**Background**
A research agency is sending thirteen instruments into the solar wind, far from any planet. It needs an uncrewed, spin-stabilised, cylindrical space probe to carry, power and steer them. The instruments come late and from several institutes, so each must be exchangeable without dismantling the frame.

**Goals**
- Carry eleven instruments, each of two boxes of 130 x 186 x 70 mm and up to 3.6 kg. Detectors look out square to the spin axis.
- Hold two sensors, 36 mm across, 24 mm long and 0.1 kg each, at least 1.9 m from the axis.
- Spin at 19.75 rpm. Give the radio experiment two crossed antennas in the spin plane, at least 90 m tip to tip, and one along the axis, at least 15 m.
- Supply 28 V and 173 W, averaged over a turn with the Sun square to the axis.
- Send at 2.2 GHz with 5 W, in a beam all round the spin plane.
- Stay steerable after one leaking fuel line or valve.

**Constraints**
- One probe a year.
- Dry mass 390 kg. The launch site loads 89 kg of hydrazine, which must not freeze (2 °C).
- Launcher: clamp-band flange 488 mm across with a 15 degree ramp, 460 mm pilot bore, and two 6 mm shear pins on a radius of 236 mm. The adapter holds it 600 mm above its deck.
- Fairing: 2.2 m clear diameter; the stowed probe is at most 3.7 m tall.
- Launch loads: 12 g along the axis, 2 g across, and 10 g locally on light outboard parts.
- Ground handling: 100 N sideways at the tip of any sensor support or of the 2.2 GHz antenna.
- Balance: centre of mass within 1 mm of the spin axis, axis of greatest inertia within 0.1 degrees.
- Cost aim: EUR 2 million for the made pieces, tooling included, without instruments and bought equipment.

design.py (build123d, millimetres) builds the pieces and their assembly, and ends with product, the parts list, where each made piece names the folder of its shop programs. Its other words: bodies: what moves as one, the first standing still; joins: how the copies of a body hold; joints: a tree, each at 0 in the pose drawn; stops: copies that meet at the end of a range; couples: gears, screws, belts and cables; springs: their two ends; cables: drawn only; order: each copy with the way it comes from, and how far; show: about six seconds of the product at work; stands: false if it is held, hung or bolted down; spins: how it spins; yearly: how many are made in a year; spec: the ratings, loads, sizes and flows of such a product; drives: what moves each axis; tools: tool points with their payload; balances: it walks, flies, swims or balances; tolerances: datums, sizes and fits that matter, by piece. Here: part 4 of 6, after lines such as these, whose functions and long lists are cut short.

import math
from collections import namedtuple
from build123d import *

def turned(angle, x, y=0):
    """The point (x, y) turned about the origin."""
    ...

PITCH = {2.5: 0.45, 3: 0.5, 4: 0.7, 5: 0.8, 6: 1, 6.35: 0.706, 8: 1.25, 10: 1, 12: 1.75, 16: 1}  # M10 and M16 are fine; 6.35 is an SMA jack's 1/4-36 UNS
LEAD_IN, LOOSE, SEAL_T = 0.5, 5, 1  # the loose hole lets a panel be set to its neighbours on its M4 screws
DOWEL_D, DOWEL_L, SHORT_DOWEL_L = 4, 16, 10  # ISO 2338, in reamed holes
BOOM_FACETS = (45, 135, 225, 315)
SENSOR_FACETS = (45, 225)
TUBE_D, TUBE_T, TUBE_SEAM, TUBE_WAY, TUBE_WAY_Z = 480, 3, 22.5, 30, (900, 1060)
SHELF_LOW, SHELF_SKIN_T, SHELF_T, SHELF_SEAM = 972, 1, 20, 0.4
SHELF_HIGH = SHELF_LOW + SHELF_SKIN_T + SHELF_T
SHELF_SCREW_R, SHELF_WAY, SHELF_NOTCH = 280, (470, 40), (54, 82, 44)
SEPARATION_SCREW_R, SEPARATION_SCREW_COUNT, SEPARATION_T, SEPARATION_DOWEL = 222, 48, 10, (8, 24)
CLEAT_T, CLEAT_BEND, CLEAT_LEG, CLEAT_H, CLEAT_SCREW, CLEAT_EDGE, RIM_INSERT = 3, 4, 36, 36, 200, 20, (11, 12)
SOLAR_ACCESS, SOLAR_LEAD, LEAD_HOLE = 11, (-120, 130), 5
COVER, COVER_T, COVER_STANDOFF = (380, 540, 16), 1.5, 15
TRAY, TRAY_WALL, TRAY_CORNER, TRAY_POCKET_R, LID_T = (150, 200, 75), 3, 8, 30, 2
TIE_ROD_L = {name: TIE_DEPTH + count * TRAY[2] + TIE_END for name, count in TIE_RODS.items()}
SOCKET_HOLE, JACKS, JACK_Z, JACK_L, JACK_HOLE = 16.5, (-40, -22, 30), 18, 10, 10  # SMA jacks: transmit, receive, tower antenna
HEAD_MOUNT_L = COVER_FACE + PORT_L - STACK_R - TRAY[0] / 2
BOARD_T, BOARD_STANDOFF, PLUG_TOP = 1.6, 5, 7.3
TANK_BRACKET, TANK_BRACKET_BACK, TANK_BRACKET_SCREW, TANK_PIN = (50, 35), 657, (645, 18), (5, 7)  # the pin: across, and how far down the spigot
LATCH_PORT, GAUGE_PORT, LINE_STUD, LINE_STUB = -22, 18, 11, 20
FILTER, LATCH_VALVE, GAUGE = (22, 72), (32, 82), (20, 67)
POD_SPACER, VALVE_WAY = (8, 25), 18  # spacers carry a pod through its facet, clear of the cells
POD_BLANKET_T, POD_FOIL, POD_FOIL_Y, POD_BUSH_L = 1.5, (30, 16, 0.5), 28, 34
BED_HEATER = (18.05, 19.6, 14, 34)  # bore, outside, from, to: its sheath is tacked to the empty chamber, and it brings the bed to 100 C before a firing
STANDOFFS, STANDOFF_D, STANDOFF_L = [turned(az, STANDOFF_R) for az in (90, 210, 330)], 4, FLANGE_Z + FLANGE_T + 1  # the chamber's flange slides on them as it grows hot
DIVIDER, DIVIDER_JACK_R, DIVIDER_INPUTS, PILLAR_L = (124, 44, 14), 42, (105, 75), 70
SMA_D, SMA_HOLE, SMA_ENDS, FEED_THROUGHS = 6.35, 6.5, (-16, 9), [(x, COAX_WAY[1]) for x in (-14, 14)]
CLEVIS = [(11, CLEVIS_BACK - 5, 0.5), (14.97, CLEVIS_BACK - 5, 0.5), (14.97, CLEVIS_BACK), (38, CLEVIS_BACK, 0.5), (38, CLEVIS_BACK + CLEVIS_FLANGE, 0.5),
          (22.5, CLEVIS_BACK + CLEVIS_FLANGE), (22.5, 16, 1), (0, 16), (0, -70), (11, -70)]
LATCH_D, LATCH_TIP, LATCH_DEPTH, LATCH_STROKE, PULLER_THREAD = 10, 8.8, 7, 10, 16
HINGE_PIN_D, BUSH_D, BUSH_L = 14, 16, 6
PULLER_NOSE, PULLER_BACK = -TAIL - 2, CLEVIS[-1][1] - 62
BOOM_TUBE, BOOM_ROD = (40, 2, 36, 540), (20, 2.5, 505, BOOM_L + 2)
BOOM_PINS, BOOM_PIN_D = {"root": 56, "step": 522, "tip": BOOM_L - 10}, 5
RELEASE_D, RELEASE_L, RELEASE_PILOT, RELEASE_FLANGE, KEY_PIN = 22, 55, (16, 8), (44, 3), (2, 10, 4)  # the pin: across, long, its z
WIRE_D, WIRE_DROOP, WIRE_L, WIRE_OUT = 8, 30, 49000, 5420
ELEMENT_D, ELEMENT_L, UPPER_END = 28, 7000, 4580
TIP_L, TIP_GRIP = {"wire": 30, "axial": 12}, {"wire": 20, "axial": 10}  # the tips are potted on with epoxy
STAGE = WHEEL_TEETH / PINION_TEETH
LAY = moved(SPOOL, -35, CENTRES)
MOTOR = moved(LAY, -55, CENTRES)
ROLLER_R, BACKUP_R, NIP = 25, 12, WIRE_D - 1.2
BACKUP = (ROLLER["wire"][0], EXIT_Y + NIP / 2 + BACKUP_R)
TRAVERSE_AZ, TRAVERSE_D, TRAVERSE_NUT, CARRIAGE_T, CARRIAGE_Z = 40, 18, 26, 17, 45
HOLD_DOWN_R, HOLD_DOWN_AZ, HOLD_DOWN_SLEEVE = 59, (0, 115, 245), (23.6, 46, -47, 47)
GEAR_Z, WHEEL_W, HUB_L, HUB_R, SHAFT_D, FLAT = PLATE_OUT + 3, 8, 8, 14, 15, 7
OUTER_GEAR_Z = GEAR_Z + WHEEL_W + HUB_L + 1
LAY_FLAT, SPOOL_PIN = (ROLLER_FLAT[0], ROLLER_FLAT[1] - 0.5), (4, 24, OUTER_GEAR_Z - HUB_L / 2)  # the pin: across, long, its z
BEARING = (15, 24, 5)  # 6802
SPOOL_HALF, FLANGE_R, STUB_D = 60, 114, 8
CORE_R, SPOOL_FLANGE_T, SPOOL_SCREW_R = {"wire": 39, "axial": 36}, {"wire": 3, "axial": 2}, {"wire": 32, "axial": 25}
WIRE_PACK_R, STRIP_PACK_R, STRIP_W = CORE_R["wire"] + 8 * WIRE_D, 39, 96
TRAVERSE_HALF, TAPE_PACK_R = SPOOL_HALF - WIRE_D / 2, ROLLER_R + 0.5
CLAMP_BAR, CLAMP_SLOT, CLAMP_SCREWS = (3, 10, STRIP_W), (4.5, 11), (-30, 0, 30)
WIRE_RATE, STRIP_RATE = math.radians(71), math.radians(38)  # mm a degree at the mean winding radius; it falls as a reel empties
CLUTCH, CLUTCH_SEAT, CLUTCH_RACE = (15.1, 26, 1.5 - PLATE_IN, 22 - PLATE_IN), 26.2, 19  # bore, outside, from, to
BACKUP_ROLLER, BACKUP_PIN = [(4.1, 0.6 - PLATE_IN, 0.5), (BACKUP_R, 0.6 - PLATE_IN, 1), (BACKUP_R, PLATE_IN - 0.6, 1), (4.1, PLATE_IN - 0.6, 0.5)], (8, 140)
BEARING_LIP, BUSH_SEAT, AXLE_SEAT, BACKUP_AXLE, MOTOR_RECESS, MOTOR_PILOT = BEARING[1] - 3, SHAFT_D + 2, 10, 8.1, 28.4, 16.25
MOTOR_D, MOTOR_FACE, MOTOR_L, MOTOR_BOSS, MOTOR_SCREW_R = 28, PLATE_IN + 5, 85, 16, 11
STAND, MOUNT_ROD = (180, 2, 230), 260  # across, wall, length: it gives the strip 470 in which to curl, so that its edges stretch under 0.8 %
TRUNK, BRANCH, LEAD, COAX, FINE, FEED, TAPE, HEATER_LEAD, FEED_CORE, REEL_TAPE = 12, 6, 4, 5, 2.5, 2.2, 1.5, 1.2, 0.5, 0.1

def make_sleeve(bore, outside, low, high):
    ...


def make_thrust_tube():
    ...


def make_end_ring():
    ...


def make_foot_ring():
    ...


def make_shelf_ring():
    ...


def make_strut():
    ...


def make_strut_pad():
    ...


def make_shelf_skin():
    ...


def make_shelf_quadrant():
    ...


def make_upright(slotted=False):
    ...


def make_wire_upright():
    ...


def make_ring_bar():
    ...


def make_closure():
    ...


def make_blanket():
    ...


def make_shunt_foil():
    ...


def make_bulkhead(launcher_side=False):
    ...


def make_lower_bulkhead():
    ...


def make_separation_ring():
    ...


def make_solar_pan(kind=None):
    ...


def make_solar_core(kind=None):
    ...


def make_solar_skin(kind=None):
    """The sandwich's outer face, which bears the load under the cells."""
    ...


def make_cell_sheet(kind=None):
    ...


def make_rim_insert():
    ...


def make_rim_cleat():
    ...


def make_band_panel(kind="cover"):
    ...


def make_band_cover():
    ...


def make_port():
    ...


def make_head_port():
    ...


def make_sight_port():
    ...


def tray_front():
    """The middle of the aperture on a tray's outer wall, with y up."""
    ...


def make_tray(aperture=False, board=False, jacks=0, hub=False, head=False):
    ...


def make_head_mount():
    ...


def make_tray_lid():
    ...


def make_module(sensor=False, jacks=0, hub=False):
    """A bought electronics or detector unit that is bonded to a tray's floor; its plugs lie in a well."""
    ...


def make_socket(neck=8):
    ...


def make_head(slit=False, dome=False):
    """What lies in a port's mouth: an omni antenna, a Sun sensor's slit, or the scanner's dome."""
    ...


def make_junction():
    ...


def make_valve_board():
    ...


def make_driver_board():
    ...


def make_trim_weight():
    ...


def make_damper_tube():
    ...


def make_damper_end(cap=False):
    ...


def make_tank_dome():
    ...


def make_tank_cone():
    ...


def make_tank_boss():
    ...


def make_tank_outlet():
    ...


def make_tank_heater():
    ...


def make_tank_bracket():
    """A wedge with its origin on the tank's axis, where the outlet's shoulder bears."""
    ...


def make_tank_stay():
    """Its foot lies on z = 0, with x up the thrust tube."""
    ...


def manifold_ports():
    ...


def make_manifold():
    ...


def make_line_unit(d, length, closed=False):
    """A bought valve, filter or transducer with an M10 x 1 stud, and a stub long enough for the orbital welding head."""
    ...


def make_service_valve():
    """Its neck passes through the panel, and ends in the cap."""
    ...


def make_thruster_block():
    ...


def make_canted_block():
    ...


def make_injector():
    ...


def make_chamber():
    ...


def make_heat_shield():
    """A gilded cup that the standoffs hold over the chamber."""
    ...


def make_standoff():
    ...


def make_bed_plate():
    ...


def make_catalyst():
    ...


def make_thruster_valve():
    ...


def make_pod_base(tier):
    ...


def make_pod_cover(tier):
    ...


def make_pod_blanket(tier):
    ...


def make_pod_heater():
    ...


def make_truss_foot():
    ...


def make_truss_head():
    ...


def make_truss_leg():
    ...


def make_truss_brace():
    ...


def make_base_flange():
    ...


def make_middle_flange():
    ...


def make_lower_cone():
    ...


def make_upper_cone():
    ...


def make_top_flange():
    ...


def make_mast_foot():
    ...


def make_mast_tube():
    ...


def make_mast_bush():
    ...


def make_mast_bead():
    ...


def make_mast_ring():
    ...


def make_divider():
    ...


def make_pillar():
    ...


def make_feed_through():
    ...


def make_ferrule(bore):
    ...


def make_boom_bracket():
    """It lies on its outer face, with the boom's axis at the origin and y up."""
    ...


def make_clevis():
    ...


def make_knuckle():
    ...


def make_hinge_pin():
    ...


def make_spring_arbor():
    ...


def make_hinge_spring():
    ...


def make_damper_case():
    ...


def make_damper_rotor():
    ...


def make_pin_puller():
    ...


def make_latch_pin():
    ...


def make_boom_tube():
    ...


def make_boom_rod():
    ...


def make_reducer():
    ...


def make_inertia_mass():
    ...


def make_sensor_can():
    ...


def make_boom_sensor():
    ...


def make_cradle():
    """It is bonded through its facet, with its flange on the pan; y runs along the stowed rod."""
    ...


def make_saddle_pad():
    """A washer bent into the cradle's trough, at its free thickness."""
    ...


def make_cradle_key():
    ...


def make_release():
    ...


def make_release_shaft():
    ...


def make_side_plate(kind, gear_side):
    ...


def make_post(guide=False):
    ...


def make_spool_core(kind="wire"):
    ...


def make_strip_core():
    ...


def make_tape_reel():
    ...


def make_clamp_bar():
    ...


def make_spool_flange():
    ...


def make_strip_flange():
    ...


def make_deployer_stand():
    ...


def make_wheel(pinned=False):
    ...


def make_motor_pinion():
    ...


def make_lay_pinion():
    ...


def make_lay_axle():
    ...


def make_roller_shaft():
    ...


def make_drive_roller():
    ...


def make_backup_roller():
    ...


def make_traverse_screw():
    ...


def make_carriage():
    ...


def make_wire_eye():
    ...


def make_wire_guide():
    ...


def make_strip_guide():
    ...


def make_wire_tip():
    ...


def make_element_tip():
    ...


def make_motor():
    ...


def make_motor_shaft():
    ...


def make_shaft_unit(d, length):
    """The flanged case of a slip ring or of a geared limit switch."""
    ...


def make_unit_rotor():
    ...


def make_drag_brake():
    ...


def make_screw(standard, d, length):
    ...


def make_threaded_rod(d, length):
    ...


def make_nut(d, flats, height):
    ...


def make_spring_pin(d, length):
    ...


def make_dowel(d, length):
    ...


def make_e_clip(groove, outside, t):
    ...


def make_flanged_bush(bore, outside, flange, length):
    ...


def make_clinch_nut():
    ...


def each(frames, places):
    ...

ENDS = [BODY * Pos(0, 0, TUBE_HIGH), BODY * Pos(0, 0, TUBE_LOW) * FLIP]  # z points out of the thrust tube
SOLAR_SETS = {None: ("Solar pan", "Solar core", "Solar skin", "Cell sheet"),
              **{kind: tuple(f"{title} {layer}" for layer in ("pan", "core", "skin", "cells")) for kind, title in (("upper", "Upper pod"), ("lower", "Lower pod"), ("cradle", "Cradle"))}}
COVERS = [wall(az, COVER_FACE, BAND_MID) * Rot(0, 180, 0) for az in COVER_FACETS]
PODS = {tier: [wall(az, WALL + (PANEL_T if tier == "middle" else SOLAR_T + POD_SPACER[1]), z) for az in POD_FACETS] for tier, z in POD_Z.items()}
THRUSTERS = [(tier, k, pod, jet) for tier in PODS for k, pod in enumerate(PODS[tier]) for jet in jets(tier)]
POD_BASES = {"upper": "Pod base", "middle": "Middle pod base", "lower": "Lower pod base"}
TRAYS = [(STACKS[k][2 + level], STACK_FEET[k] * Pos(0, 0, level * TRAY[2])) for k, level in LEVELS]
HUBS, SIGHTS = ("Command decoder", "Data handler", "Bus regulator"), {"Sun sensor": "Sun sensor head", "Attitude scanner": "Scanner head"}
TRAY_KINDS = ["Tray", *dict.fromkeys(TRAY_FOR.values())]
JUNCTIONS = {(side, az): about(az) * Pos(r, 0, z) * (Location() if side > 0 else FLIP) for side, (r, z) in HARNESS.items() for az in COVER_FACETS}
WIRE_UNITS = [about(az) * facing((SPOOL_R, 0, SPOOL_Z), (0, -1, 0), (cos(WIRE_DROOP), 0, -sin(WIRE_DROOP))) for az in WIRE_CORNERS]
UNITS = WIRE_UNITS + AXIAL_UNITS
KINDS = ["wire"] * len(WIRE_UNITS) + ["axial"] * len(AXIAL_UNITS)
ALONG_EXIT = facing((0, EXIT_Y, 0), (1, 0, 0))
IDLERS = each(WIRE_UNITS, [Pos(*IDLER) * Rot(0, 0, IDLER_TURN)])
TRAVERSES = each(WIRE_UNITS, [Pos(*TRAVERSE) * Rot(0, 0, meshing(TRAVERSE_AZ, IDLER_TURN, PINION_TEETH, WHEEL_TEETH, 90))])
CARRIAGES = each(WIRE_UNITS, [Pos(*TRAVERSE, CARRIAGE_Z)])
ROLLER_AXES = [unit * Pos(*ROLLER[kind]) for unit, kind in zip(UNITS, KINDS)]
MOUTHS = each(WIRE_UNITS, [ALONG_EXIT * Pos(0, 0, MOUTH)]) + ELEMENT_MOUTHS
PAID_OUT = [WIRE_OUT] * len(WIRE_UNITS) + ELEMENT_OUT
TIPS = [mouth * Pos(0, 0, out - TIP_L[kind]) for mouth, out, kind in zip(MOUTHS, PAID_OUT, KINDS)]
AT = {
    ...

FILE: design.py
    "Wire guide": each(WIRE_UNITS, [ALONG_EXIT]),
    "Strip guide": ENDS,
    "Wire tip": TIPS[:4],
    "Element tip": TIPS[4:],
}

# Every screw, nut and threaded unit is locked with a spot of epoxy, but those in the fuel system, which are wired or welded
SCREWS = {
    "Shelf screw": ("ISO4762", 6, 30), "Upright screw": ("ISO10642", 4, 16), "Ring screw": ("ISO10642", 4, 16), "Closure screw": ("ISO7380", 4, 8),
    "Bulkhead screw": ("ISO4762", 6, 20), "Separation screw": ("ISO4762", 6, 30), "Facet screw": ("ISO7380", 4, 6), "Panel screw": ("ISO7380", 4, 8),
    "Cover screw": ("ISO7380", 4, 25), "Valve board screw": ("ISO7380", 3, 10), "Trim screw": ("ISO4762", 4, 16), "Damper screw": ("ISO4762", 8, 30), "Damper plug": ("ISO4762", 8, 10),
    "Tank screw": ("ISO4762", 8, 16), "Stay screw": ("ISO4762", 5, 8), "Tank bracket screw": ("ISO4762", 5, 45), "Manifold screw": ("ISO4762", 5, 40), "Thruster screw": ("ISO4762", 2.5, 6),
    "Block screw": ("ISO7380", 3, 12), "Pod cover screw": ("ISO7380", 3, 6), "Pod screw": ("ISO7380", 4, 35), "Middle pod screw": ("ISO7380", 4, 8),
    "Truss screw": ("ISO4762", 6, 25), "Base screw": ("ISO7380", 5, 12), "Cone screw": ("ISO7380", 4, 10), "Mast screw": ("ISO7380", 5, 10),
    "Boom bracket screw": ("ISO4762", 6, 30), "Clevis screw": ("ISO4762", 5, 16), "Post screw": ("ISO4762", 5, 16), "Hanger screw": ("ISO4762", 5, 30),
    "Spool screw": ("ISO7380", 3, 8), "Wheel set screw": ("ISO4026", 5, 6), "Motor screw": ("ISO7380", 3, 8),
    "Pinion set screw": ("ISO4026", 4, 5), "Unit screw": ("ISO4762", 3, 8), "Driver screw": ("ISO4762", 3, 14), "Axle screw": ("ISO7380", 3, 8), "Pin set screw": ("ISO4026", 4, 10),
    "Cleat screw": ("ISO7380", 4, 12), "Head screw": ("ISO4762", 3, 10), "Divider screw": ("ISO4762", 4, 20), "Release screw": ("ISO4762", 3, 10), "Clamp screw": ("ISO10642", 3, 10),
}


def copies(name, piece):
    return [at * piece for at in AT[name]]


def screws(name):
    return copies(name, make_screw(*SCREWS[name]))


if __name__ == "__main__":
    assembly = Compound(children=[
        *copies("Thrust tube", make_thrust_tube()),  # Thrust tube
        *copies("Foot ring", make_foot_ring()),  # Foot ring
        *copies("End ring", make_end_ring()),  # End ring
        *copies("Shelf ring", make_shelf_ring()),  # Shelf ring
        *copies("Strut", make_strut()),  # Strut
        *copies("Strut pad", make_strut_pad()),  # Strut pad
        *copies("Shelf quadrant", make_shelf_quadrant()),  # Shelf quadrant
        *copies("Shelf skin", make_shelf_skin()),  # Shelf skin
        *screws("Shelf screw"),  # Shelf screw
        *copies("Upright", make_upright()),  # Upright
        *copies("Wire upright", make_wire_upright()),  # Wire upright
        *screws("Upright screw"),  # Upright screw
        *copies("Ring bar", make_ring_bar()),  # Ring bar
        *screws("Ring screw"),  # Ring screw
        *copies("Closure", make_closure()),  # Closure
        *copies("Blanket", make_blanket()),  # Blanket
        *copies("Shunt foil", make_shunt_foil()),  # Shunt foil
        *screws("Closure screw"),  # Closure screw
        *copies("Upper bulkhead", make_bulkhead()),  # Upper bulkhead
        *copies("Lower bulkhead", make_lower_bulkhead()),  # Lower bulkhead
        *screws("Bulkhead screw"),  # Bulkhead screw
        *copies("Separation ring", make_separation_ring()),  # Separation ring
        *screws("Separation screw"),  # Separation screw
        *copies("Separation dowel", make_dowel(*SEPARATION_DOWEL)),  # Separation dowel
        *copies("Solar pan", make_solar_pan()),  # Solar pan
        *copies("Solar core", make_solar_core()),  # Solar core
        *copies("Solar skin", make_solar_skin()),  # Solar skin
        *copies("Cell sheet", make_cell_sheet()),  # Cell sheet
        *copies("Upper pod pan", make_solar_pan("upper")),  # Upper pod pan
        *copies("Upper pod core", make_solar_core("upper")),  # Upper pod core
        *copies("Upper pod skin", make_solar_skin("upper")),  # Upper pod skin
        *copies("Upper pod cells", make_cell_sheet("upper")),  # Upper pod cells
        *copies("Lower pod pan", make_solar_pan("lower")),  # Lower pod pan
        *copies("Lower pod core", make_solar_core("lower")),  # Lower pod core
        *copies("Lower pod skin", make_solar_skin("lower")),  # Lower pod skin
        *copies("Lower pod cells", make_cell_sheet("lower")),  # Lower pod cells
        *copies("Cradle pan", make_solar_pan("cradle")),  # Cradle pan
        *copies("Cradle core", make_solar_core("cradle")),  # Cradle core
        *copies("Cradle skin", make_solar_skin("cradle")),  # Cradle skin
        *copies("Cradle cells", make_cell_sheet("cradle")),  # Cradle cells
        *screws("Facet screw"),  # Facet screw
        *copies("Rim insert", make_rim_insert()),  # Rim insert
        *copies("Rim cleat", make_rim_cleat()),  # Rim cleat
        *screws("Cleat screw"),  # Cleat screw
        *copies("Band panel", make_band_panel()),  # Band panel
        *copies("Boom panel", make_band_panel("boom")),  # Boom panel
        *copies("Pod panel", make_band_panel("pod")),  # Pod panel
        *screws("Panel screw"),  # Panel screw
        *copies("Band cover", make_band_cover()),  # Band cover
        *copies("Cover spacer", make_sleeve(4.3, 8, 0, COVER_STANDOFF)),  # Cover spacer
        *screws("Cover screw"),  # Cover screw
        *copies("Port", make_port()),  # Port
        *copies("Head port", make_head_port()),  # Head port
        *copies("Sight port", make_sight_port()),  # Sight port
        *copies("Tray", make_tray()),  # Tray
        *copies("Sensor tray", make_tray(aperture=True)),  # Sensor tray
        *copies("Board tray", make_tray(board=True)),  # Board tray
        *copies("Radio tray", make_tray(jacks=2)),  # Radio tray
        *copies("Diplexer tray", make_tray(aperture=True, jacks=3)),  # Diplexer tray
        *copies("Hub tray", make_tray(hub=True)),  # Hub tray
        *copies("Head tray", make_tray(head=True)),  # Head tray
        *copies("Head mount", make_head_mount()),  # Head mount
        *copies("Head dowel", make_dowel(DOWEL_D, SHORT_DOWEL_L)),  # Head dowel
        *screws("Head screw"),  # Head screw
        *copies("Transponder", make_module(jacks=2)),  # Transponder
        *copies("Diplexer", make_module(sensor=True, jacks=3)),  # Diplexer
        *copies("Omni antenna", make_head()),  # Omni antenna
        *copies("Instrument electronics", make_module()),  # Instrument electronics
        *copies("Detector", make_module(sensor=True)),  # Detector
        *copies("Command decoder", make_module(hub=True)),  # Command decoder
        *copies("Sun sensor", make_module()),  # Sun sensor
        *copies("Sun sensor head", make_head(slit=True)),  # Sun sensor head
        *copies("Data handler", make_module(hub=True)),  # Data handler
        *copies("Attitude electronics", make_module()),  # Attitude electronics
        *copies("Attitude scanner", make_module()),  # Attitude scanner
        *copies("Scanner head", make_head(dome=True)),  # Scanner head
        *copies("Battery", make_module()),  # Battery
        *copies("Bus regulator", make_module(hub=True)),  # Bus regulator
        *copies("Shunt and converters", make_module()),  # Shunt and converters
        *copies("Valve board", make_valve_board()),  # Valve board
        *copies("Valve board spacer", make_sleeve(3.2, 6, 0, BOARD_STANDOFF)),  # Valve board spacer
        *screws("Valve board screw"),  # Valve board screw
        *copies("Socket", make_socket()),  # Socket
        *copies("Jack bush", make_sleeve(COAX + 0.2, JACK_HOLE - 0.1, -TRAY_WALL - 1, 1)),  # Jack bush
        *copies("Socket nut", make_nut(16, 19, 2.5)),  # Socket nut
        *copies("Umbilical socket", make_socket(neck=13)),  # Umbilical socket
        *copies("Umbilical nut", make_nut(16, 19, 2.5)),  # Umbilical nut
        *copies("Tray lid", make_tray_lid()),  # Tray lid
        *copies("Tie rod", make_threaded_rod(6, TIE_ROD_L["Tie rod"])),  # Tie rod
        *copies("Long tie rod", make_threaded_rod(6, TIE_ROD_L["Long tie rod"])),  # Long tie rod
        *copies("Tie nut", make_nut(6, 10, 5.2)),  # Tie nut
        *copies("Junction", make_junction()),  # Junction
        *copies("Facet bush", make_sleeve(3, LEAD_HOLE - 0.1, 0, 22)),  # Facet bush
        *copies("Hinge lead bush", make_sleeve(3, LEAD_HOLE - 0.1, 0, 22)),  # Hinge lead bush
        *copies("Boom lead bush", make_sleeve(3, LEAD_HOLE - 0.1, 0, 4)),  # Boom lead bush
        *copies("Feed-through", make_feed_through()),  # Feed-through
        *copies("Feed-through nut", make_nut(SMA_D, 8, 2)),  # Feed-through nut
        *copies("Tube bush", make_sleeve(TUBE_WAY - 5, TUBE_WAY - 0.4, 0, TUBE_T + 5)),  # Tube bush
        *copies("Shelf bush", make_sleeve(SHELF_WAY[1] - 4, SHELF_WAY[1] - 0.2, 0, SHELF_HIGH - SHELF_LOW + 2)),  # Shelf bush
        *copies("Trim weight", make_trim_weight()),  # Trim weight
        *screws("Trim screw"),  # Trim screw
        *copies("Damper tube", make_damper_tube()),  # Damper tube
        *copies("Damper end", make_damper_end()),  # Damper end
        *screws("Damper screw"),  # Damper screw
        *copies("Damper cap", make_damper_end(cap=True)),  # Damper cap
        *copies("Damper seal", make_sleeve(8.2, 12, 0, SEAL_T)),  # Damper seal
        *screws("Damper plug"),  # Damper plug
        *copies("Tank dome", make_tank_dome()),  # Tank dome
        *copies("Tank cone", make_tank_cone()),  # Tank cone
        *copies("Tank boss", make_tank_boss()),  # Tank boss
        *copies("Tank outlet", make_tank_outlet()),  # Tank outlet
        *copies("Tank heater", make_tank_heater()),  # Tank heater
        *copies("Tank stay", make_tank_stay()),  # Tank stay
        *screws("Stay screw"),  # Stay screw
        *screws("Tank screw"),  # Tank screw
        *copies("Tank bracket", make_tank_bracket()),  # Tank bracket
        *copies("Tank pin", make_spring_pin(TANK_PIN[0], TANK_BRACKET[0])),  # Tank pin
        *screws("Tank bracket screw"),  # Tank bracket screw
        *copies("Manifold", make_manifold()),  # Manifold
        *screws("Manifold screw"),  # Manifold screw
        *copies("Fuel filter", make_line_unit(*FILTER)),  # Fuel filter
        *copies("Latch valve", make_line_unit(*LATCH_VALVE)),  # Latch valve
        *copies("Pressure transducer", make_line_unit(*GAUGE, closed=True)),  # Pressure transducer
        *copies("Service valve", make_service_valve()),  # Service valve
        *copies("Service nut", make_nut(16, 19, 2.5)),  # Service nut
        *copies("Thruster block", make_thruster_block()),  # Thruster block
        *copies("Canted block", make_canted_block()),  # Canted block
        *copies("Injector", make_injector()),  # Injector
        *copies("Chamber", make_chamber()),  # Chamber
        *copies("Heat shield", make_heat_shield()),  # Heat shield
        *copies("Catalyst bed", make_catalyst()),  # Catalyst bed
        *copies("Bed heater", make_sleeve(*BED_HEATER)),  # Bed heater
        *copies("Bed plate", make_bed_plate()),  # Bed plate
        *copies("Thruster standoff", make_standoff()),  # Thruster standoff
        *screws("Thruster screw"),  # Thruster screw
        *copies("Valve seal", make_sleeve(5.2, 9, 0, SEAL_T)),  # Valve seal
        *copies("Thruster valve", make_thruster_valve()),  # Thruster valve
        *screws("Block screw"),  # Block screw
        *copies("Pod base", make_pod_base("upper")),  # Pod base
        *copies("Middle pod base", make_pod_base("middle")),  # Middle pod base
        *copies("Lower pod base", make_pod_base("lower")),  # Lower pod base
        *copies("Upper pod cover", make_pod_cover("upper")),  # Upper pod cover
        *copies("Middle pod cover", make_pod_cover("middle")),  # Middle pod cover
        *copies("Lower pod cover", make_pod_cover("lower")),  # Lower pod cover
        *screws("Pod cover screw"),  # Pod cover screw
        *copies("Upper pod blanket", make_pod_blanket("upper")),  # Upper pod blanket
        *copies("Middle pod blanket", make_pod_blanket("middle")),  # Middle pod blanket
        *copies("Lower pod blanket", make_pod_blanket("lower")),  # Lower pod blanket
        *copies("Pod heater", make_pod_heater()),  # Pod heater

        *copies("Pod bush", make_sleeve(3, LEAD_HOLE - 0.1, 0, POD_BUSH_L)),  # Pod bush
        *copies("Pod spacer", make_sleeve(4.3, POD_SPACER[0], 0, POD_SPACER[1])),  # Pod spacer
        *screws("Pod screw"),  # Pod screw
        *screws("Middle pod screw"),  # Middle pod screw
        *copies("Truss foot", make_truss_foot()),  # Truss foot
        *copies("Truss head", make_truss_head()),  # Truss head
        *copies("Truss leg", make_truss_leg()),  # Truss leg
        *copies("Truss brace", make_truss_brace()),  # Truss brace
        *screws("Truss screw"),  # Truss screw
        *copies("Lower cone", make_lower_cone()),  # Lower cone
        *copies("Base flange", make_base_flange()),  # Base flange
        *screws("Base screw"),  # Base screw
        *copies("Upper cone", make_upper_cone()),  # Upper cone
        *copies("Middle flange", make_middle_flange()),  # Middle flange
        *screws("Cone screw"),  # Cone screw
        *copies("Clinch nut", make_clinch_nut()),  # Clinch nut
        *copies("Top flange", make_top_flange()),  # Top flange
        *copies("Mast foot", make_mast_foot()),  # Mast foot
        *screws("Mast screw"),  # Mast screw
        *copies("Mast tube", make_mast_tube()),  # Mast tube
        *copies("Mast bush", make_mast_bush()),  # Mast bush
        *copies("Mast bead", make_mast_bead()),  # Mast bead
        *copies("Mast ring", make_mast_ring()),  # Mast ring
        *copies("Sheath ferrule", make_ferrule(FEED + 0.1)),  # Sheath ferrule
        *copies("Core terminal", make_ferrule(FEED_CORE + 0.5)),  # Core terminal
        *copies("Divider pillar", make_pillar()),  # Divider pillar
        *copies("Power divider", make_divider()),  # Power divider
        *screws("Divider screw"),  # Divider screw
        *copies("Boom bracket", make_boom_bracket()),  # Boom bracket
        *screws("Boom bracket screw"),  # Boom bracket screw
        *copies("Clevis", make_clevis()),  # Clevis
        *copies("Pin puller", make_pin_puller()),  # Pin puller
        *copies("Latch pin", make_latch_pin()),  # Latch pin
        *copies("Knuckle", make_knuckle()),  # Knuckle
        *copies("Boom tube", make_boom_tube()),  # Boom tube
        *copies("Reducer", make_reducer()),  # Reducer
        *copies("Boom rod", make_boom_rod()),  # Boom rod
        *screws("Clevis screw"),  # Clevis screw
        *copies("Clevis dowel", make_dowel(DOWEL_D, DOWEL_L)),  # Clevis dowel
        *copies("Hinge pin", make_hinge_pin()),  # Hinge pin
        *screws("Pin set screw"),  # Pin set screw
        *copies("Hinge bush", make_sleeve(HINGE_PIN_D + 0.02, BUSH_D, 0, BUSH_L)),  # Hinge bush
        *copies("Spring arbor", make_spring_arbor()),  # Spring arbor
        *copies("Hinge spring", make_hinge_spring()),  # Hinge spring
        *copies("Hinge damper", make_damper_case()),  # Hinge damper
        *copies("Damper rotor", make_damper_rotor()),  # Damper rotor
        *copies("Tube pin", make_spring_pin(BOOM_PIN_D, BOOM_TUBE[0])),  # Tube pin
        *copies("Tip pin", make_spring_pin(BOOM_PIN_D, BOOM_TUBE[0])),  # Tip pin
        *copies("Sensor can", make_sensor_can()),  # Sensor can
        *copies("Magnetometer", make_boom_sensor()),  # Magnetometer
        *copies("Plasma wave sensor", make_boom_sensor()),  # Plasma wave sensor
        *copies("Inertia mass", make_inertia_mass()),  # Inertia mass
        *copies("Cradle", make_cradle()),  # Cradle
        *copies("Saddle pad", make_saddle_pad()),  # Saddle pad
        *copies("Cradle key", make_cradle_key()),  # Cradle key
        *copies("Release actuator", make_release()),  # Release actuator
        *copies("Release shaft", make_release_shaft()),  # Release shaft
        *copies("Key pin", make_spring_pin(*KEY_PIN[:2])),  # Key pin
        *copies("Cradle dowel", make_dowel(DOWEL_D, DOWEL_L)),  # Cradle dowel
        *screws("Release screw"),  # Release screw
        *copies("Wire gear plate", make_side_plate("wire", gear_side=True)),  # Wire gear plate
        *copies("Wire plain plate", make_side_plate("wire", gear_side=False)),  # Wire plain plate
        *copies("Axial gear plate", make_side_plate("axial", gear_side=True)),  # Axial gear plate
        *copies("Axial plain plate", make_side_plate("axial", gear_side=False)),  # Axial plain plate
        *copies("Post", make_post()),  # Post
        *copies("Guide post", make_post(guide=True)),  # Guide post
        *screws("Post screw"),  # Post screw
        *screws("Hanger screw"),  # Hanger screw
        *copies("Deployer stand", make_deployer_stand()),  # Deployer stand
        *copies("Mount rod", make_threaded_rod(5, MOUNT_ROD)),  # Mount rod
        *copies("Mount nut", make_nut(5, 8, 4.7)),  # Mount nut
        *copies("Spool core", make_spool_core()),  # Spool core
        *copies("Strip core", make_strip_core()),  # Strip core
        *copies("Clamp bar", make_clamp_bar()),  # Clamp bar
        *screws("Clamp screw"),  # Clamp screw
        *copies("Spool flange", make_spool_flange()),  # Spool flange
        *copies("Strip flange", make_strip_flange()),  # Strip flange
        *screws("Spool screw"),  # Spool screw
        *copies("Wire winding", make_sleeve(2 * CORE_R["wire"], 2 * WIRE_PACK_R, -SPOOL_HALF, SPOOL_HALF)),  # Wire winding
        *copies("Strip winding", make_sleeve(2 * CORE_R["axial"], 2 * STRIP_PACK_R, -STRIP_W / 2, STRIP_W / 2)),  # Strip winding
        *copies("Bearing inner ring", make_sleeve(BEARING[0], 17.9, 0, BEARING[2])),  # Bearing inner ring
        *copies("Bearing outer ring", make_sleeve(18.3, BEARING[1], 0, BEARING[2])),  # Bearing outer ring
        *copies("Spool wheel", make_wheel(pinned=True)),  # Spool wheel
        *copies("Spool pin", make_spring_pin(*SPOOL_PIN[:2])),  # Spool pin
        *copies("Wheel", make_wheel()),  # Wheel
        *screws("Wheel set screw"),  # Wheel set screw
        *copies("Lay axle", make_lay_axle()),  # Lay axle
        *screws("Axle screw"),  # Axle screw
        *copies("Lay pinion", make_lay_pinion()),  # Lay pinion
        *copies("Lay clip", make_e_clip(6, 12, 0.7)),  # Lay clip
        *copies("Traverse screw", make_traverse_screw()),  # Traverse screw
        *copies("Traverse nut", make_sleeve(TRAVERSE_D + 0.06, TRAVERSE_NUT, -CARRIAGE_T / 2, CARRIAGE_T / 2)),  # Traverse nut
        *copies("Carriage", make_carriage()),  # Carriage
        *copies("Wire eye", make_wire_eye()),  # Wire eye
        *copies("Guide rod", make_dowel(*BACKUP_PIN)),  # Guide rod
        *copies("Motor", make_motor()),  # Motor
        *copies("Motor shaft", make_motor_shaft()),  # Motor shaft
        *screws("Motor screw"),  # Motor screw
        *copies("Motor pinion", make_motor_pinion()),  # Motor pinion
        *screws("Pinion set screw"),  # Pinion set screw
        *copies("Roller shaft", make_roller_shaft()),  # Roller shaft
        *copies("Drive roller", make_drive_roller()),  # Drive roller
        *copies("Tape reel", make_tape_reel()),  # Tape reel
        *copies("Tape winding", make_sleeve(2 * ROLLER_R, 2 * TAPE_PACK_R, -STRIP_W / 2, STRIP_W / 2)),  # Tape winding
        *copies("Roller clutch", make_sleeve(CLUTCH_RACE + 0.06, *CLUTCH[1:])),  # Roller clutch
        *copies("Clutch hub", make_sleeve(CLUTCH[0], CLUTCH_RACE, *CLUTCH[2:])),  # Clutch hub
        *copies("Roller bush", make_flanged_bush(SHAFT_D + 0.04, BUSH_SEAT, 23, 9)),  # Roller bush
        *copies("Backup roller", make_backup_roller()),  # Backup roller
        *copies("Backup axle", make_dowel(*BACKUP_PIN)),  # Backup axle
        *copies("Hold-down sleeve", make_sleeve(*HOLD_DOWN_SLEEVE)),  # Hold-down sleeve
        *copies("Slip ring", make_shaft_unit(22, 26)),  # Slip ring
        *copies("Slip ring rotor", make_unit_rotor()),  # Slip ring rotor
        *copies("Limit switch", make_shaft_unit(28, 34)),  # Limit switch
        *copies("Limit switch shaft", make_unit_rotor()),  # Limit switch shaft
        *screws("Unit screw"),  # Unit screw
        *copies("Drag brake", make_drag_brake()),  # Drag brake
        *copies("Driver board", make_driver_board()),  # Driver board
        *copies("Driver spacer", make_sleeve(3.2, 6, 0, BOARD_STANDOFF)),  # Driver spacer
        *screws("Driver screw"),  # Driver screw
        *copies("Wire guide", make_wire_guide()),  # Wire guide
        *copies("Strip guide", make_strip_guide()),  # Strip guide
        *copies("Wire tip", make_wire_tip()),  # Wire tip
        *copies("Element tip", make_element_tip()),  # Element tip
    ])


# ---------------------------------------------------------------- pieces

ALU, SHEET, STAINLESS, TITANIUM, LAMINATE = "aluminium 6061-T6", "aluminium 5052-H32", "stainless steel 316", "titanium grade 2", "phenolic laminate"
BLUE, NAVY, TEAL, RED, YELLOW = "#3a6088 paint", "#1e3c5c paint", "#22565c paint", "#964444 paint", "#a89a14 plastic"
BAND_GREY, COVER_GREY, CONE_GREY, CELL_GREY, BARE = "#747474 paint", "#928d8b paint", "#9a9796 paint", "#9c9c9c plastic", "aluminium"
MADE = {
    (SHEET, BARE): ["Thrust tube", "Foot ring", "End ring", "Shelf ring", "Strut pad", "Upright", "Wire upright", "Tank stay", "Tray lid", "Spool flange", "Shelf skin",
                    *(skin for _, _, skin, _ in SOLAR_SETS.values()), "Upper pod cover", "Middle pod cover", "Lower pod cover"],
    (ALU, BARE): ["Strut", "Shelf quadrant", "Ring bar", *TRAY_KINDS, "Damper tube", "Damper end", "Damper cap", "Tank bracket", "Mast foot", "Boom bracket",
                  *POD_BASES.values(), "Post", "Guide post", "Deployer stand", "Spool core", "Strip core", "Clamp bar", "Strip flange", "Spool wheel", "Wheel", "Roller shaft"],
    (SHEET, BLUE): ["Closure", "Rim cleat", *(pan for pan, *_ in SOLAR_SETS.values())],
    (ALU, BLUE): ["Upper bulkhead", "Lower bulkhead"],
    (SHEET, BAND_GREY): ["Band panel", "Boom panel", "Pod panel"],
    (SHEET, COVER_GREY): ["Band cover"],
    (ALU, COVER_GREY): ["Port", "Sight port", "Head mount", "Cradle"],
    (LAMINATE, COVER_GREY): ["Head port"],
    (ALU, RED): ["Truss foot", "Truss head", "Truss leg", "Truss brace"],
    (SHEET, TEAL): ["Base flange", "Lower cone", "Middle flange"],
    (SHEET, CONE_GREY): ["Upper cone"],
    (ALU, TEAL): ["Top flange", "Mast bead"],
    (LAMINATE, TEAL): ["Mast tube", "Mast bush", "Mast ring"],
    (ALU, NAVY): ["Separation ring", "Clevis", "Knuckle", "Boom tube", "Reducer", "Boom rod", "Sensor can", "Inertia mass", "Wire guide"],
    (LAMINATE, NAVY): ["Element tip"],
    ("brass C360", NAVY): ["Wire tip", "Trim weight"],  # the paint seals the brass, whose zinc would evaporate
    (TITANIUM, "titanium"): ["Tank dome", "Tank cone", "Tank boss", "Tank outlet", "Hinge pin"],
    (STAINLESS, "stainless steel"): ["Manifold", "Thruster block", "Canted block", "Injector", "Lay axle"],
    ("nickel alloy 625 (Inconel)", "nickel"): ["Chamber", "Bed plate"],
    (STAINLESS, "gold"): ["Heat shield"],
    ("stainless spring steel 301", "stainless steel"): ["Hinge spring"],
    ("phosphor bronze", "bronze"): ["Motor pinion", "Lay pinion", "Cradle key"],
    (LAMINATE, "#8c8a4e plastic"): ["Wire gear plate", "Wire plain plate", "Axial gear plate", "Axial plain plate", "Strip guide", "Drive roller", "Tape reel", "Carriage", "Wire eye"],
    ("acetal (POM)", "#26364a plastic"): ["Backup roller", "Spring arbor"],
    ("FR4", "green plastic"): ["Valve board", "Driver board"],
}


def bought(what, material, finish, grams, *threads):
    return {"bought": what, "material": material, "finish": finish, "grams": grams, **({"threads": list(threads)} if threads else {})}


def stud(d, start, end):
    return {"male": True, "d": d, "pitch": PITCH[d], "from": [0, 0, start], "to": [0, 0, end]}


def tapped(d, start, end):
    return {**stud(d, start, end), "male": False}


def module(what, grams):
    return bought(what, "aluminium", "#b8a050 paint", grams)


GEAR_MOTOR = ("brushless planetary gear motor 28 mm, 28 V 8 W, Hall commutation and 0.5 A limit built in, 5 V run and direction inputs, 60 rpm, 0.6 N m, "
              "with spring-applied brake 28 V 0.1 A that holds 0.9 N m")
PULLER = "pin puller with taper pin 10, a resettable paraffin linear actuator 28 V 0.4 A, 450 N, stroke 10 in 60 s, return spring 10 N, with position switch"
RELEASE = ("resettable paraffin rotary actuator 28 V 0.4 A, 90 degrees in 60 s, 1.5 N m, detented at both ends, flange with a dowel hole in line with the shaft's cross hole, "
           "thrust bearing for 1 kN, with position switch")
TRAVERSE_UNIT = "self-reversing lead screw 18 x 8, stroke 112, with its follower nut, dry-lubricated"
ROLLER_CLUTCH = "one-way torque limiter 15 x 26 x 20, slips at 0.1 N m"
HINGE_DAMPER = "rotary vane damper 35 x 7, 110 degrees, 1.8 N m at 10 rpm"
SLIP_RING = "capsule slip ring 22 mm, 2 gold contacts"
LIMIT_SWITCH = "geared limit switch 600:1 with two microswitches and a 10k potentiometer"
BOUGHT = {
    **{name: {"bought": f"{standard} M{d}x{length}"} for name, (standard, d, length) in SCREWS.items()},
    **{core: bought("aluminium honeycomb core 22.4 mm, cut to size, potted at the holes", "aluminium honeycomb", BLUE, 230) for _, core, *_ in SOLAR_SETS.values()},
    **{cells: bought("solar cell sheet, glass-covered high-efficiency silicon, 32 V 33 W, with blocking diode", "glass", CELL_GREY, 480) for *_, cells in SOLAR_SETS.values()},
    "Blanket": bought("multilayer insulation blanket 4 mm, 20 perforated aluminised polyester films, cut to size", "aluminised polyester", "gold", 200),
    "Shunt foil": bought("polyimide foil resistor 300 x 300, 28 V 65 W", "polyimide", "#b0681c plastic", 45),
    **{f"{tier.title()} pod blanket": {**bought("multilayer insulation blanket 1.5 mm, 10 aluminised polyimide films, cut to size", "aluminised polyimide", YELLOW, 15), "flexible": True} for tier in PODS},
    "Pod heater": bought("polyimide foil heater 28 V 5 W, with thermostat 10 C and thermal cut-out", "polyimide", "#b0681c plastic", 2),
    "Bed heater": bought("mineral-insulated coil heater 28 V 3 W for 900 C, bore 18, 20 long, with thermocouple and thermal cut-out", STAINLESS, "stainless steel", 5),
    "Rim insert": bought("potted sandwich insert M4, 11 x 12, blind", "aluminium", BARE, 2.7, tapped(4, 0, RIM_INSERT[1] - 1.5)),
    "Tank heater": bought("polyimide foil heater 28 V 2 W, with thermostat 10 C and thermal cut-out", "polyimide", "#b0681c plastic", 12),
    "Cover spacer": bought("aluminium round spacer M4 x 15, plain, outside 8", "aluminium", BARE, 1.5),
    **{name: bought("aluminium round spacer M3 x 5, plain, outside 6", "aluminium", BARE, 0.3) for name in ("Valve board spacer", "Driver spacer")},
    "Thruster standoff": bought("titanium round standoff M2.5 x 40, male-female, outside 4, with flats", "titanium", "titanium", 2.2, stud(2.5, 0, -5), tapped(2.5, STANDOFF_L, STANDOFF_L - 7)),
    "Divider pillar": bought("aluminium hexagon standoff M4 x 70, male-female, 7 across flats", "aluminium", BARE, 7.9, stud(4, 0, -6), tapped(4, PILLAR_L, PILLAR_L - 9)),
    "Pod spacer": bought("titanium round spacer M4 x 25, plain, outside 8", "titanium", "titanium", 4),
    "Instrument electronics": module("experiment electronics unit 28 V 3 W", 3600),
    "Detector": module("particle, plasma or X-ray detector head 28 V 2 W", 3600),
    "Transponder": module("S-band transponder 28 V, 5 W radio output, SMA jacks", 3000),
    "Diplexer": module("S-band diplexer with antenna switch, SMA jacks", 700),
    "Omni antenna": bought("S-band ceramic button antenna 20 x 12 with coaxial plug", "ceramic", "dark grey paint", 12),
    "Power divider": bought("S-band hybrid and six-way ring divider, 2 inputs, 6 outputs with phase trimmers, 10 W, SMA jacks", "aluminium", "#b8a050 paint", 260),
    "Feed-through": bought("SMA bulkhead adapter, jack to jack, 1/4-36, for panels to 8", "brass", "gold", 6, stud(SMA_D, 0, SMA_ENDS[0])),
    "Feed-through nut": bought("SMA panel nut 1/4-36, hexagon 8, 2 thick", "brass", "gold", 0.4, tapped(SMA_D, 0, 2)),
    "Sheath ferrule": bought("knurled press-in solder ferrule 3.5 x 5, bore 2.3, tinned", "brass", "tin", 0.35),
    "Core terminal": bought("knurled press-in solder terminal 3.5 x 5, bore 1, tinned", "brass", "tin", 0.5),
    "Command decoder": module("command decoder 28 V 3 W with 32 relay outputs 1 A and serial lines", 1800),
    "Data handler": module("telemetry data handling unit 28 V 5 W, 2048 bit/s", 2200),
    "Sun sensor": module("fine Sun sensor's electronics 28 V 0.5 W", 700),
    "Sun sensor head": bought("slit Sun sensor head 20 x 12, fan of 128 degrees, with locating pin and plug", "aluminium", "dark grey paint", 10),
    "Attitude electronics": module("attitude unit with Sun-angle counter and accelerometer 28 V 4 W", 1800),
    "Attitude scanner": module("panoramic attitude scanner's electronics 28 V 2 W", 1200),
    "Scanner head": bought("horizon scanner head 20 x 12 with glass dome, sweeps 180 degrees, with locating pin and plug", "aluminium", "dark grey paint", 13),
    "Battery": module("silver-cadmium battery 28 V 5 Ah with fuse and thermistor", 2800),  # 99 Wh a litre; the two in parallel give 10 Ah
    "Bus regulator": module("bus regulator 28 V 200 W, at least 95 % efficient, with 48 fuses and arming relay", 2200),
    "Shunt and converters": module("shunt driver and DC-DC converters 28 V", 1800),
    "Magnetometer": bought("vector helium magnetometer sensor 36 x 24", "aluminium", NAVY, 90),
    "Plasma wave sensor": bought("search coil with preamplifier 36 x 24", "aluminium", NAVY, 90),
    "Socket": bought("nonmagnetic circular connector M16 x 1, 24 pins 3 A, with keyed plug", "aluminium", "nickel", 22, stud(16, 0, -8)),
    "Umbilical socket": bought("lanyard-release connector M16 x 1, 24 pins 3 A, with keyed plug", "aluminium", "nickel", 24, stud(16, 0, -13)),
    **{name: bought("thin panel nut M16x1, hexagon 19, 2.5 thick, brass", "brass", "nickel", 2.4, tapped(16, 0, 2.5)) for name in ("Socket nut", "Umbilical nut")},
    "Tube bush": bought("plastic cable bush 25 x 30 x 8", "PA6", "white plastic", 1.8),
    "Shelf bush": bought("plastic cable bush 36 x 40 x 23", "PA6", "white plastic", 6),
    "Damper seal": bought("flat sealing ring DIN 7603 8 x 12 x 1, copper, for M8", "copper", "copper", 0.5),
    "Service nut": bought("thin panel nut M16x1, hexagon 19, 2.5 thick, stainless", STAINLESS, "stainless steel", 2.2, tapped(16, 0, 2.5)),
    "Valve seal": bought("flat sealing ring DIN 7603 5 x 9 x 1, soft aluminium, for M5", "aluminium", BARE, 0.11),
    "Junction": bought("terminal junction block, 48 plug-in crimp contacts 7.5 A, with cable clamps", "PBT-GF30", "black plastic", 30),
    "Boom lead bush": bought("plastic cable bush 3 x 5 x 4", "PA6", "white plastic", 0.06),
    **{name: bought("plastic cable sleeve 3 x 5 x 22", "PA6", "white plastic", 0.3) for name in ("Facet bush", "Hinge lead bush")},
    "Jack bush": bought("split plastic cable bush 5 x 10 x 5", "PA6", "white plastic", 0.3),
    "Pod bush": bought("plastic cable sleeve 3 x 5 x 34", "PA6", "white plastic", 0.45),
    "Fuel filter": bought("in-line fuel filter 10 micron, M10 x 1, titanium weld stub", STAINLESS, "stainless steel", 110, stud(10, 0, -LINE_STUD)),
    "Latch valve": bought("latching solenoid valve 28 V 0.4 A with position switch, M10 x 1, titanium weld stub", STAINLESS, "stainless steel", 280, stud(10, 0, -LINE_STUD)),
    "Pressure transducer": bought("pressure transducer 0 to 30 bar, M10 x 1", STAINLESS, "stainless steel", 120, stud(10, 0, -LINE_STUD)),
    "Service valve": bought("capped fill and drain valve for a panel, M16 x 1, with weld stub", TITANIUM, "titanium", 35, stud(16, 8, 0)),
    "Thruster valve": bought("solenoid valve 28 V 0.3 A, normally closed, with 0.5 W heater and thermostat, M5, titanium weld stub", STAINLESS, "stainless steel", 28, stud(5, 0, -6)),
    "Catalyst bed": bought("iridium on alumina catalyst, fine and coarse, between screens", "ceramic", "dark grey paint", 3),
    "Clinch nut": {"bought": "CLINCH M4"},
    **{name: {"bought": f"ROD M6x{length}"} for name, length in TIE_ROD_L.items()},
    "Tie nut": {"bought": "ISO4032 M6"},
    "Mount rod": {"bought": f"ROD M5x{MOUNT_ROD}"},
    "Mount nut": {"bought": "ISO4032 M5"},
    "Pin puller": bought(PULLER, STAINLESS, "stainless steel", 110, stud(PULLER_THREAD, CLEVIS[-1][1], PULLER_NOSE)),
    "Latch pin": bought(PULLER, STAINLESS, "stainless steel", 37),
    "Release actuator": bought(RELEASE, STAINLESS, "stainless steel", 135),
    "Release shaft": bought(RELEASE, STAINLESS, "stainless steel", 7),
    "Saddle pad": bought("silicone rubber washer 11.5 x 19 x 3, 70 Shore A, low outgassing", "silicone", "grey rubber", 0.6),
    "Hinge bush": bought("plain bush 14 x 16 x 6, bronze with PTFE lining", "phosphor bronze", "bronze", 2.4),
    "Roller bush": bought("flanged plain bush 15 x 17 x 9, flange 23, plastic", "filled pa6 with solid lubricant", "dark grey plastic", 1),
    "Hinge damper": bought(HINGE_DAMPER, STAINLESS, NAVY, 20),
    "Damper rotor": bought(HINGE_DAMPER, STAINLESS, "stainless steel", 20),
    **{name: bought("nonmagnetic slotted spring pin 5 x 40, beryllium copper", "beryllium copper", "copper", 4.1) for name in ("Tube pin", "Tip pin")},
    "Tank pin": bought("stainless slotted spring pin 5 x 50, heavy duty", "stainless spring steel 301", "stainless steel", 4.9),
    "Key pin": bought("stainless slotted spring pin 2 x 10, heavy duty", "stainless spring steel 301", "stainless steel", 0.16),
    "Spool pin": bought("stainless slotted spring pin 4 x 24, heavy duty", "stainless spring steel 301", "stainless steel", 1.5),
    **{name: {"bought": "ISO2338 {}x{}".format(*BACKUP_PIN)} for name in ("Backup axle", "Guide rod")},
    **{name: {"bought": f"ISO2338 {DOWEL_D}x{DOWEL_L}"} for name in ("Clevis dowel", "Cradle dowel")},
    "Head dowel": {"bought": f"ISO2338 {DOWEL_D}x{SHORT_DOWEL_L}"},
    "Separation dowel": {"bought": "ISO2338 {}x{}".format(*SEPARATION_DOWEL)},
    "Traverse screw": bought(TRAVERSE_UNIT, STAINLESS, "stainless steel", 300),
    "Traverse nut": bought(TRAVERSE_UNIT, "phosphor bronze", "bronze", 38),
    "Hold-down sleeve": bought("soft silicone foam sleeve 24 x 46 x 94", "foam", "dark grey rubber", 23),
    "Wire winding": bought("antenna wire, beryllium-copper strand in a foamed jacket 8 mm, 50.4 m", "copper", NAVY, 926),
    "Strip winding": bought("beryllium-copper antenna strip 96 x 0.05 with interlocking edge tabs, 10 m, interleaved with polyester tape", "copper", "copper", 430),
    "Tape winding": bought("polyester tape 96 x 0.025", "polyester", "white plastic", 11),
    "Bearing inner ring": {"bought": "BEARING 6802"},
    "Bearing outer ring": {"bought": "BEARING 6802"},
    "Lay clip": {"bought": "DIN6799 6"},
    "Roller clutch": bought(ROLLER_CLUTCH, STAINLESS, "stainless steel", 26),
    "Clutch hub": bought(ROLLER_CLUTCH, STAINLESS, "stainless steel", 14),
    "Motor": bought(GEAR_MOTOR, "steel", "steel", 215,
                    *({"male": False, "d": 3, "pitch": PITCH[3], "from": [*turned(az, MOTOR_SCREW_R), 0], "to": [*turned(az, MOTOR_SCREW_R), -6]} for az in BOOM_FACETS)),
    "Motor shaft": bought(GEAR_MOTOR, "steel C45", "steel", 6),
    "Slip ring": bought(SLIP_RING, "aluminium", "black plastic", 20),
    "Slip ring rotor": bought(SLIP_RING, "brass", "gold", 6),
    "Limit switch": bought(LIMIT_SWITCH, "aluminium", "black plastic", 55),
    "Limit switch shaft": bought(LIMIT_SWITCH, "brass", "brass", 8),
    "Drag brake": bought("stainless ball plunger M4 x 9 with ceramic ball, 4 to 9 N", STAINLESS, "stainless steel", 0.6, stud(4, -0.4, -9.4)),
}


# ---------------------------------------------------------------- copies by name

def named(name, unit=0, units=1):
    """The copies of a piece that belong to one of so many like units."""
    count = len(AT[name]) // units
    return [f"{name}-{unit * count + k + 1}" for k in range(count)]


def one(name, index=0):
    return f"{name}-{index + 1}"


def place_of(copy):
    name, _, number = copy.rpartition("-")
    return AT[name][int(number) - 1]


def near(name, frame, within):
    return [copy for copy in named(name) if (place_of(copy).position - frame.position).length < within]


def point(frame, x=0, y=0, z=0):
    return list((frame * Pos(x, y, z)).position)


def way(frame, x=0, y=0, z=1):
    return list(((frame * Pos(x, y, z)).position - frame.position).normalized())


def pairs(first, second, how):
    """Joins each copy of the first piece to the copy of the second that it belongs to."""
    share = len(AT[first]) // len(AT[second])
    return [[copy, one(second, k // share), how] for k, copy in enumerate(named(first))]


def in_unit(k, *names):
    """The copies that belong to one deployer."""
    return [copy for name in names for copy in named(name) if min(UNITS, key=lambda unit: (unit.position - place_of(copy).position).length) is UNITS[k]]


def plate(k, side):
    return in_unit(k, f"Wire {side} plate", f"Axial {side} plate")[0]


def spool_core(k):
    return in_unit(k, "Spool core", "Strip core")[0]


def drive_roller(k):
    return in_unit(k, "Drive roller", "Tape reel")[0]


def clamp(k, n):
    """The bar and the screws on an axial deployer's core (0) or tape reel (1)."""
    return in_unit(k, "Clamp bar")[n:n + 1], in_unit(k, "Clamp screw")[n * len(CLAMP_SCREWS):(n + 1) * len(CLAMP_SCREWS)]


def in_cover(k, *names):
    return [copy for name in names for copy in near(name, COVERS[k], 200)]


def winding(k):
    return in_unit(k, "Wire winding", "Strip winding")[0]


def in_tray(frame, name):
    return near(name, frame * Pos(-TRAY[0] / 2, 0, JACK_Z), -JACKS[0] + 1)


def tray_at(frame):
    return next(copy for name in TRAY_KINDS for copy in near(name, frame, 1))


UNIT_NAMES = ["wire 1", "wire 2", "wire 3", "wire 4", "upper antenna", "lower antenna"]
BOOM_NAMES = ["magnetometer boom", "plasma wave boom", "inertia boom 1", "inertia boom 2"]
BOOM_TIPS = named("Sensor can") + named("Inertia mass")
BOOM_SENSORS = [named("Magnetometer"), named("Plasma wave sensor"), [], []]
LEAD_BUSHES = {name: [[copy] for copy in named(name)] + [[], []] for name in ("Hinge lead bush", "Boom lead bush")}
TIP_COPIES = named("Wire tip") + named("Element tip")
CORES = [copy for _, core, *_ in SOLAR_SETS.values() for copy in named(core)]
PORTS = ("Port", "Head port", "Sight port")
CRADLE_FACETS = [(kind, k) for kind in ("cradle", "lower") for k in range(2)]
ALL_POD_BASES = [copy for name in POD_BASES.values() for copy in named(name)]
SIGHT_HEADS = [near(SIGHTS[content], at * tray_front(), HEAD_MOUNT_L)[0] for content, at in TRAYS if content in SIGHTS]
BLOCKS = [near(jet.block, pod * jet.seat, 1)[0] for *_, pod, jet in THRUSTERS]


# ---------------------------------------------------------------- joins, bodies and joints

# Welds are TIG; glue is space-grade epoxy.
JOINS = [
    *([one(ring), one("Thrust tube"), "weld"] for ring in ("Foot ring", "End ring", "Shelf ring")), *pairs("Strut", "Strut pad", "weld"), *pairs("Strut", "Foot ring", "weld"),
    *pairs("Separation dowel", "Foot ring", "press"), *([insert, core, "glue"] for k, core in enumerate(CORES) for insert in named("Rim insert", k, len(CORES))),
    *(join for layers in SOLAR_SETS.values() for under, over in zip(layers, layers[1:]) for join in pairs(over, under, "glue")),
    *([spacer, core, "glue"] for k, core in enumerate(named("Upper pod core") + named("Lower pod core")) for spacer in named("Pod spacer", k, 4)),
    *([one("Cradle", n), one(layer, k), "glue"] for n, (kind, k) in enumerate(CRADLE_FACETS) for layer in SOLAR_SETS[kind][:2]),
    *pairs("Key pin", "Cradle key", "press"), *pairs("Key pin", "Release shaft", "press"), *pairs("Cradle dowel", "Cradle", "press"),
    *pairs("Saddle pad", "Cradle", "glue"), *pairs("Clevis dowel", "Boom bracket", "press"),
    *pairs("Blanket", "Closure", "glue"), *([foil, closure, "glue"] for foil, closure in zip(named("Shunt foil"), named("Closure", 1, 2))),
    *([port, cover, "glue"] for k, cover in enumerate(named("Band cover")) for port in in_cover(k, *PORTS)),
    *([near(content, at, 1)[0], tray_at(at), "glue"] for content, at in TRAYS[:-1]),
    *([bush, tray_at(at), "glue"] for _, at in TRAYS for bush in in_tray(at, "Jack bush")),
    *pairs("Shelf skin", "Shelf quadrant", "glue"), *pairs("Shelf bush", "Shelf quadrant", "glue"), *pairs("Tube bush", "Thrust tube", "glue"),
    *([junction, one("Shelf quadrant" if side > 0 else "Shelf skin", az // 90), "glue"] for junction, (side, az) in zip(named("Junction"), JUNCTIONS)),
    *pairs("Omni antenna", "Head port", "glue"), *([head, mount, "glue"] for head, mount in zip(SIGHT_HEADS, named("Head mount"))), *pairs("Head dowel", "Head tray", "press"),
    *([bush, core, "glue"] for bush, core in zip(named("Facet bush"), CORES)),
    *([one(bush, k), one(piece, k), "glue"] for k in range(len(SENSOR_FACETS)) for bush, piece in (("Hinge lead bush", "Clevis"), ("Boom lead bush", "Boom tube"))),
    *pairs("Damper end", "Damper tube", "weld"), *pairs("Damper cap", "Damper tube", "weld"),
    *pairs("Tank dome", "Tank cone", "weld"), *pairs("Tank boss", "Tank dome", "weld"), *pairs("Tank outlet", "Tank cone", "weld"),
    *pairs("Tank heater", "Tank cone", "glue"), *pairs("Tank pin", "Tank bracket", "press"), *pairs("Tank pin", "Tank outlet", "press"),
    *(join for name in manifold_ports() for join in pairs(name, "Manifold", "weld")),
    *([injector, block, "braze"] for injector, block in zip(named("Injector"), BLOCKS)), *pairs("Injector", "Chamber", "weld"), *pairs("Bed heater", "Chamber", "weld"),
    *([copy, base, "glue"] for name in ("Pod heater", "Pod bush") for copy, base in zip(named(name), ALL_POD_BASES)),
    *(join for tier in PODS for join in pairs(f"{tier.title()} pod blanket", f"{tier.title()} pod cover", "glue")),
    *(join for tube in ("Truss leg", "Truss brace") for ring in ("Truss foot", "Truss head") for join in pairs(tube, ring, "weld")),
    *pairs("Clinch nut", "Lower cone", "press"), *pairs("Top flange", "Upper cone", "glue"), *pairs("Mast tube", "Mast foot", "glue"), *pairs("Mast bead", "Mast tube", "glue"),
    *pairs("Mast ring", "Mast bead", "glue"), *pairs("Mast bush", "Mast tube", "glue"),
    *([copy, bead, "press"] for n, name in enumerate(("Sheath ferrule", "Core terminal")) for copy, bead in zip(named(name), named("Mast bead")[n::2])),
    *pairs("Hinge bush", "Clevis", "press"), *pairs("Damper rotor", "Knuckle", "glue"),
    *pairs("Knuckle", "Boom tube", "glue"), *pairs("Reducer", "Boom tube", "glue"), *pairs("Boom rod", "Reducer", "glue"), *pairs("Tube pin", "Boom tube", "press"),
    *([one(name, k), tip, how] for k, tip in enumerate(BOOM_TIPS) for name, how in (("Boom rod", "glue"), ("Tip pin", "press"))),
    *([sensor[0], tip, "glue"] for sensor, tip in zip(BOOM_SENSORS[:2], BOOM_TIPS)),
    *([copy, plate(k, side), how] for k in range(len(UNITS)) for n, side in enumerate(("gear", "plain"))
      for name, how in (("Bearing outer ring", "glue"), ("Roller bush", "press")) for copy in in_unit(k, name)[n::2]),
    *([copy, spool_core(k), how] for k in range(len(UNITS)) for name, how in (("Bearing inner ring", "press"), ("Slip ring rotor", "glue")) for copy in in_unit(k, name)),
    *pairs("Spool pin", "Spool wheel", "press"), *([pin, shaft, "press"] for pin, shaft in zip(named("Spool pin"), named("Spool core") + named("Strip core") + named("Traverse screw"))),
    *([one("Roller clutch", k), drive_roller(k), "glue"] for k in range(len(UNITS))), *pairs("Clutch hub", "Roller shaft", "glue"), *pairs("Limit switch shaft", "Roller shaft", "glue"),
    *([winding(k), spool_core(k), "linked"] for k in range(len(UNITS))), *pairs("Tape winding", "Tape reel", "linked"),
    *([axle, plate(k, "gear"), "glue"] for k in range(len(UNITS)) for axle in in_unit(k, "Backup axle", "Guide rod")),
    *([sleeve, roller, "press"] for sleeve, roller in zip(named("Hold-down sleeve"), named("Backup roller")[len(WIRE_UNITS):])),
    *pairs("Traverse nut", "Carriage", "glue"), *pairs("Wire eye", "Carriage", "glue"), *pairs("Wire guide", "Guide post", "glue"),
    [one("Strip guide", 0), one("Upper bulkhead"), "glue"], [one("Strip guide", 1), one("Lower bulkhead"), "glue"],
]

BODIES, JOINTS, COUPLES, DRIVES, STOPS, SPRINGS = {"spacecraft": []}, [], [], [], [], []


def add_joint(name, kind, moving, frame, axis, **more):
    BODIES[name] = moving
    JOINTS.append({"name": name, "type": kind, "on": "spacecraft", "moves": name, "at": point(frame), "axis": way(frame, *axis), **more})


MOTOR_TORQUE, MOTOR_RPM, GEAR_EFFICIENCY = 0.6, 60, 0.8
RATES = [WIRE_RATE if kind == "wire" else STRIP_RATE for kind in KINDS]
TRAVEL = [(TIP_L[kind] - out, (WIRE_L if kind == "wire" else ELEMENT_L) - out) for out, kind in zip(PAID_OUT, KINDS)]

for k, (name, unit) in enumerate(zip(UNIT_NAMES, UNITS)):
    def of(*pieces):
        return in_unit(k, *pieces)

    wheels, set_screws, pinions, pins, out = of("Spool wheel")[:1] + of("Wheel"), of("Wheel set screw"), of("Lay pinion"), of("Spool pin"), (0, 0, -1)
    on_core, on_reel = (sum(clamp(k, n), []) for n in range(2))
    add_joint(f"{name} reel", "hinge", [spool_core(k), *of("Spool flange", "Strip flange", "Spool screw", "Bearing inner ring", "Slip ring rotor"), *on_core, pins[0], winding(k), wheels[0]],
              unit, out, range=[end / RATES[k] for end in TRAVEL[k]])
    add_joint(f"{name} lay shaft", "hinge", [pinions[0], wheels[1], set_screws[0]], unit * Pos(*LAY, OUTER_GEAR_Z), out)
    add_joint(f"{name} motor", "hinge", of("Motor shaft", "Motor pinion", "Pinion set screw"), unit * Pos(*MOTOR, MOTOR_FACE), out)
    add_joint(f"{name} roller", "hinge", [*of("Roller shaft", "Clutch hub", "Limit switch shaft"), wheels[2], set_screws[1]], ROLLER_AXES[k], out)
    add_joint(f"{name} clutch", "hinge", [drive_roller(k), *of("Roller clutch", "Tape winding"), *on_reel], ROLLER_AXES[k], out, on=f"{name} roller", holds_by=of("Roller clutch", "Clutch hub"))
    if KINDS[k] == "wire":
        traverse_wheel = of("Spool wheel")[1]
        add_joint(f"{name} backup roller", "hinge", of("Backup roller"), unit * Pos(*BACKUP), out)
        add_joint(f"{name} idler", "hinge", pinions[1:], IDLERS[k] * Pos(0, 0, OUTER_GEAR_Z), out)
        add_joint(f"{name} traverse", "hinge", [*of("Traverse screw"), traverse_wheel, pins[1]], TRAVERSES[k], out)
        add_joint(f"{name} carriage", "slide", of("Carriage", "Traverse nut", "Wire eye"), CARRIAGES[k], (0, 0, 1), range=[side * TRAVERSE_HALF - CARRIAGE_Z for side in (-1, 1)],
                  holds_by=of("Traverse nut", "Traverse screw"))
        COUPLES += [{"follows": f"{name} idler", "drive": f"{name} reel", "ratio": -STAGE, "between": [pinions[1], wheels[0]]},
                    {"follows": f"{name} traverse", "drive": f"{name} idler", "ratio": -1 / STAGE, "between": [traverse_wheel, pinions[1]]}]
    for n, sleeve in enumerate(of("Hold-down sleeve")):
        add_joint(f"{name} hold-down {n + 1}", "hinge", [of("Backup roller")[n], sleeve], place_of(sleeve), out)
    plumb = name == "lower antenna"
    add_joint(name, "cord" if plumb else "slide", [TIP_COPIES[k]], MOUTHS[k], (0, 0, 1), **({"range": list(TRAVEL[k])} if plumb else {}))
    COUPLES += [
        {"follows": f"{name} lay shaft", "drive": f"{name} reel", "ratio": -STAGE, "between": [pinions[0], wheels[0]]},
        {"follows": f"{name} motor", "drive": f"{name} lay shaft", "ratio": -STAGE, "between": [*of("Motor pinion"), wheels[1]]},
        {"follows": f"{name} roller", "drive": f"{name} lay shaft", "ratio": -1, "between": [wheels[2], wheels[1]]},
        {"follows": name, "drive": f"{name} reel", "ratio": RATES[k], **({"drum": winding(k)} if plumb else {"cable": True})},
    ]
    rated = round(MOTOR_TORQUE * STAGE ** 2 * GEAR_EFFICIENCY, 1)
    DRIVES.append({"joint": f"{name} reel", "by": of("Motor", "Motor shaft"), "rated": rated, "peak": 1.5 * rated, "speed": 6 * MOTOR_RPM / STAGE ** 2, "brake": True})
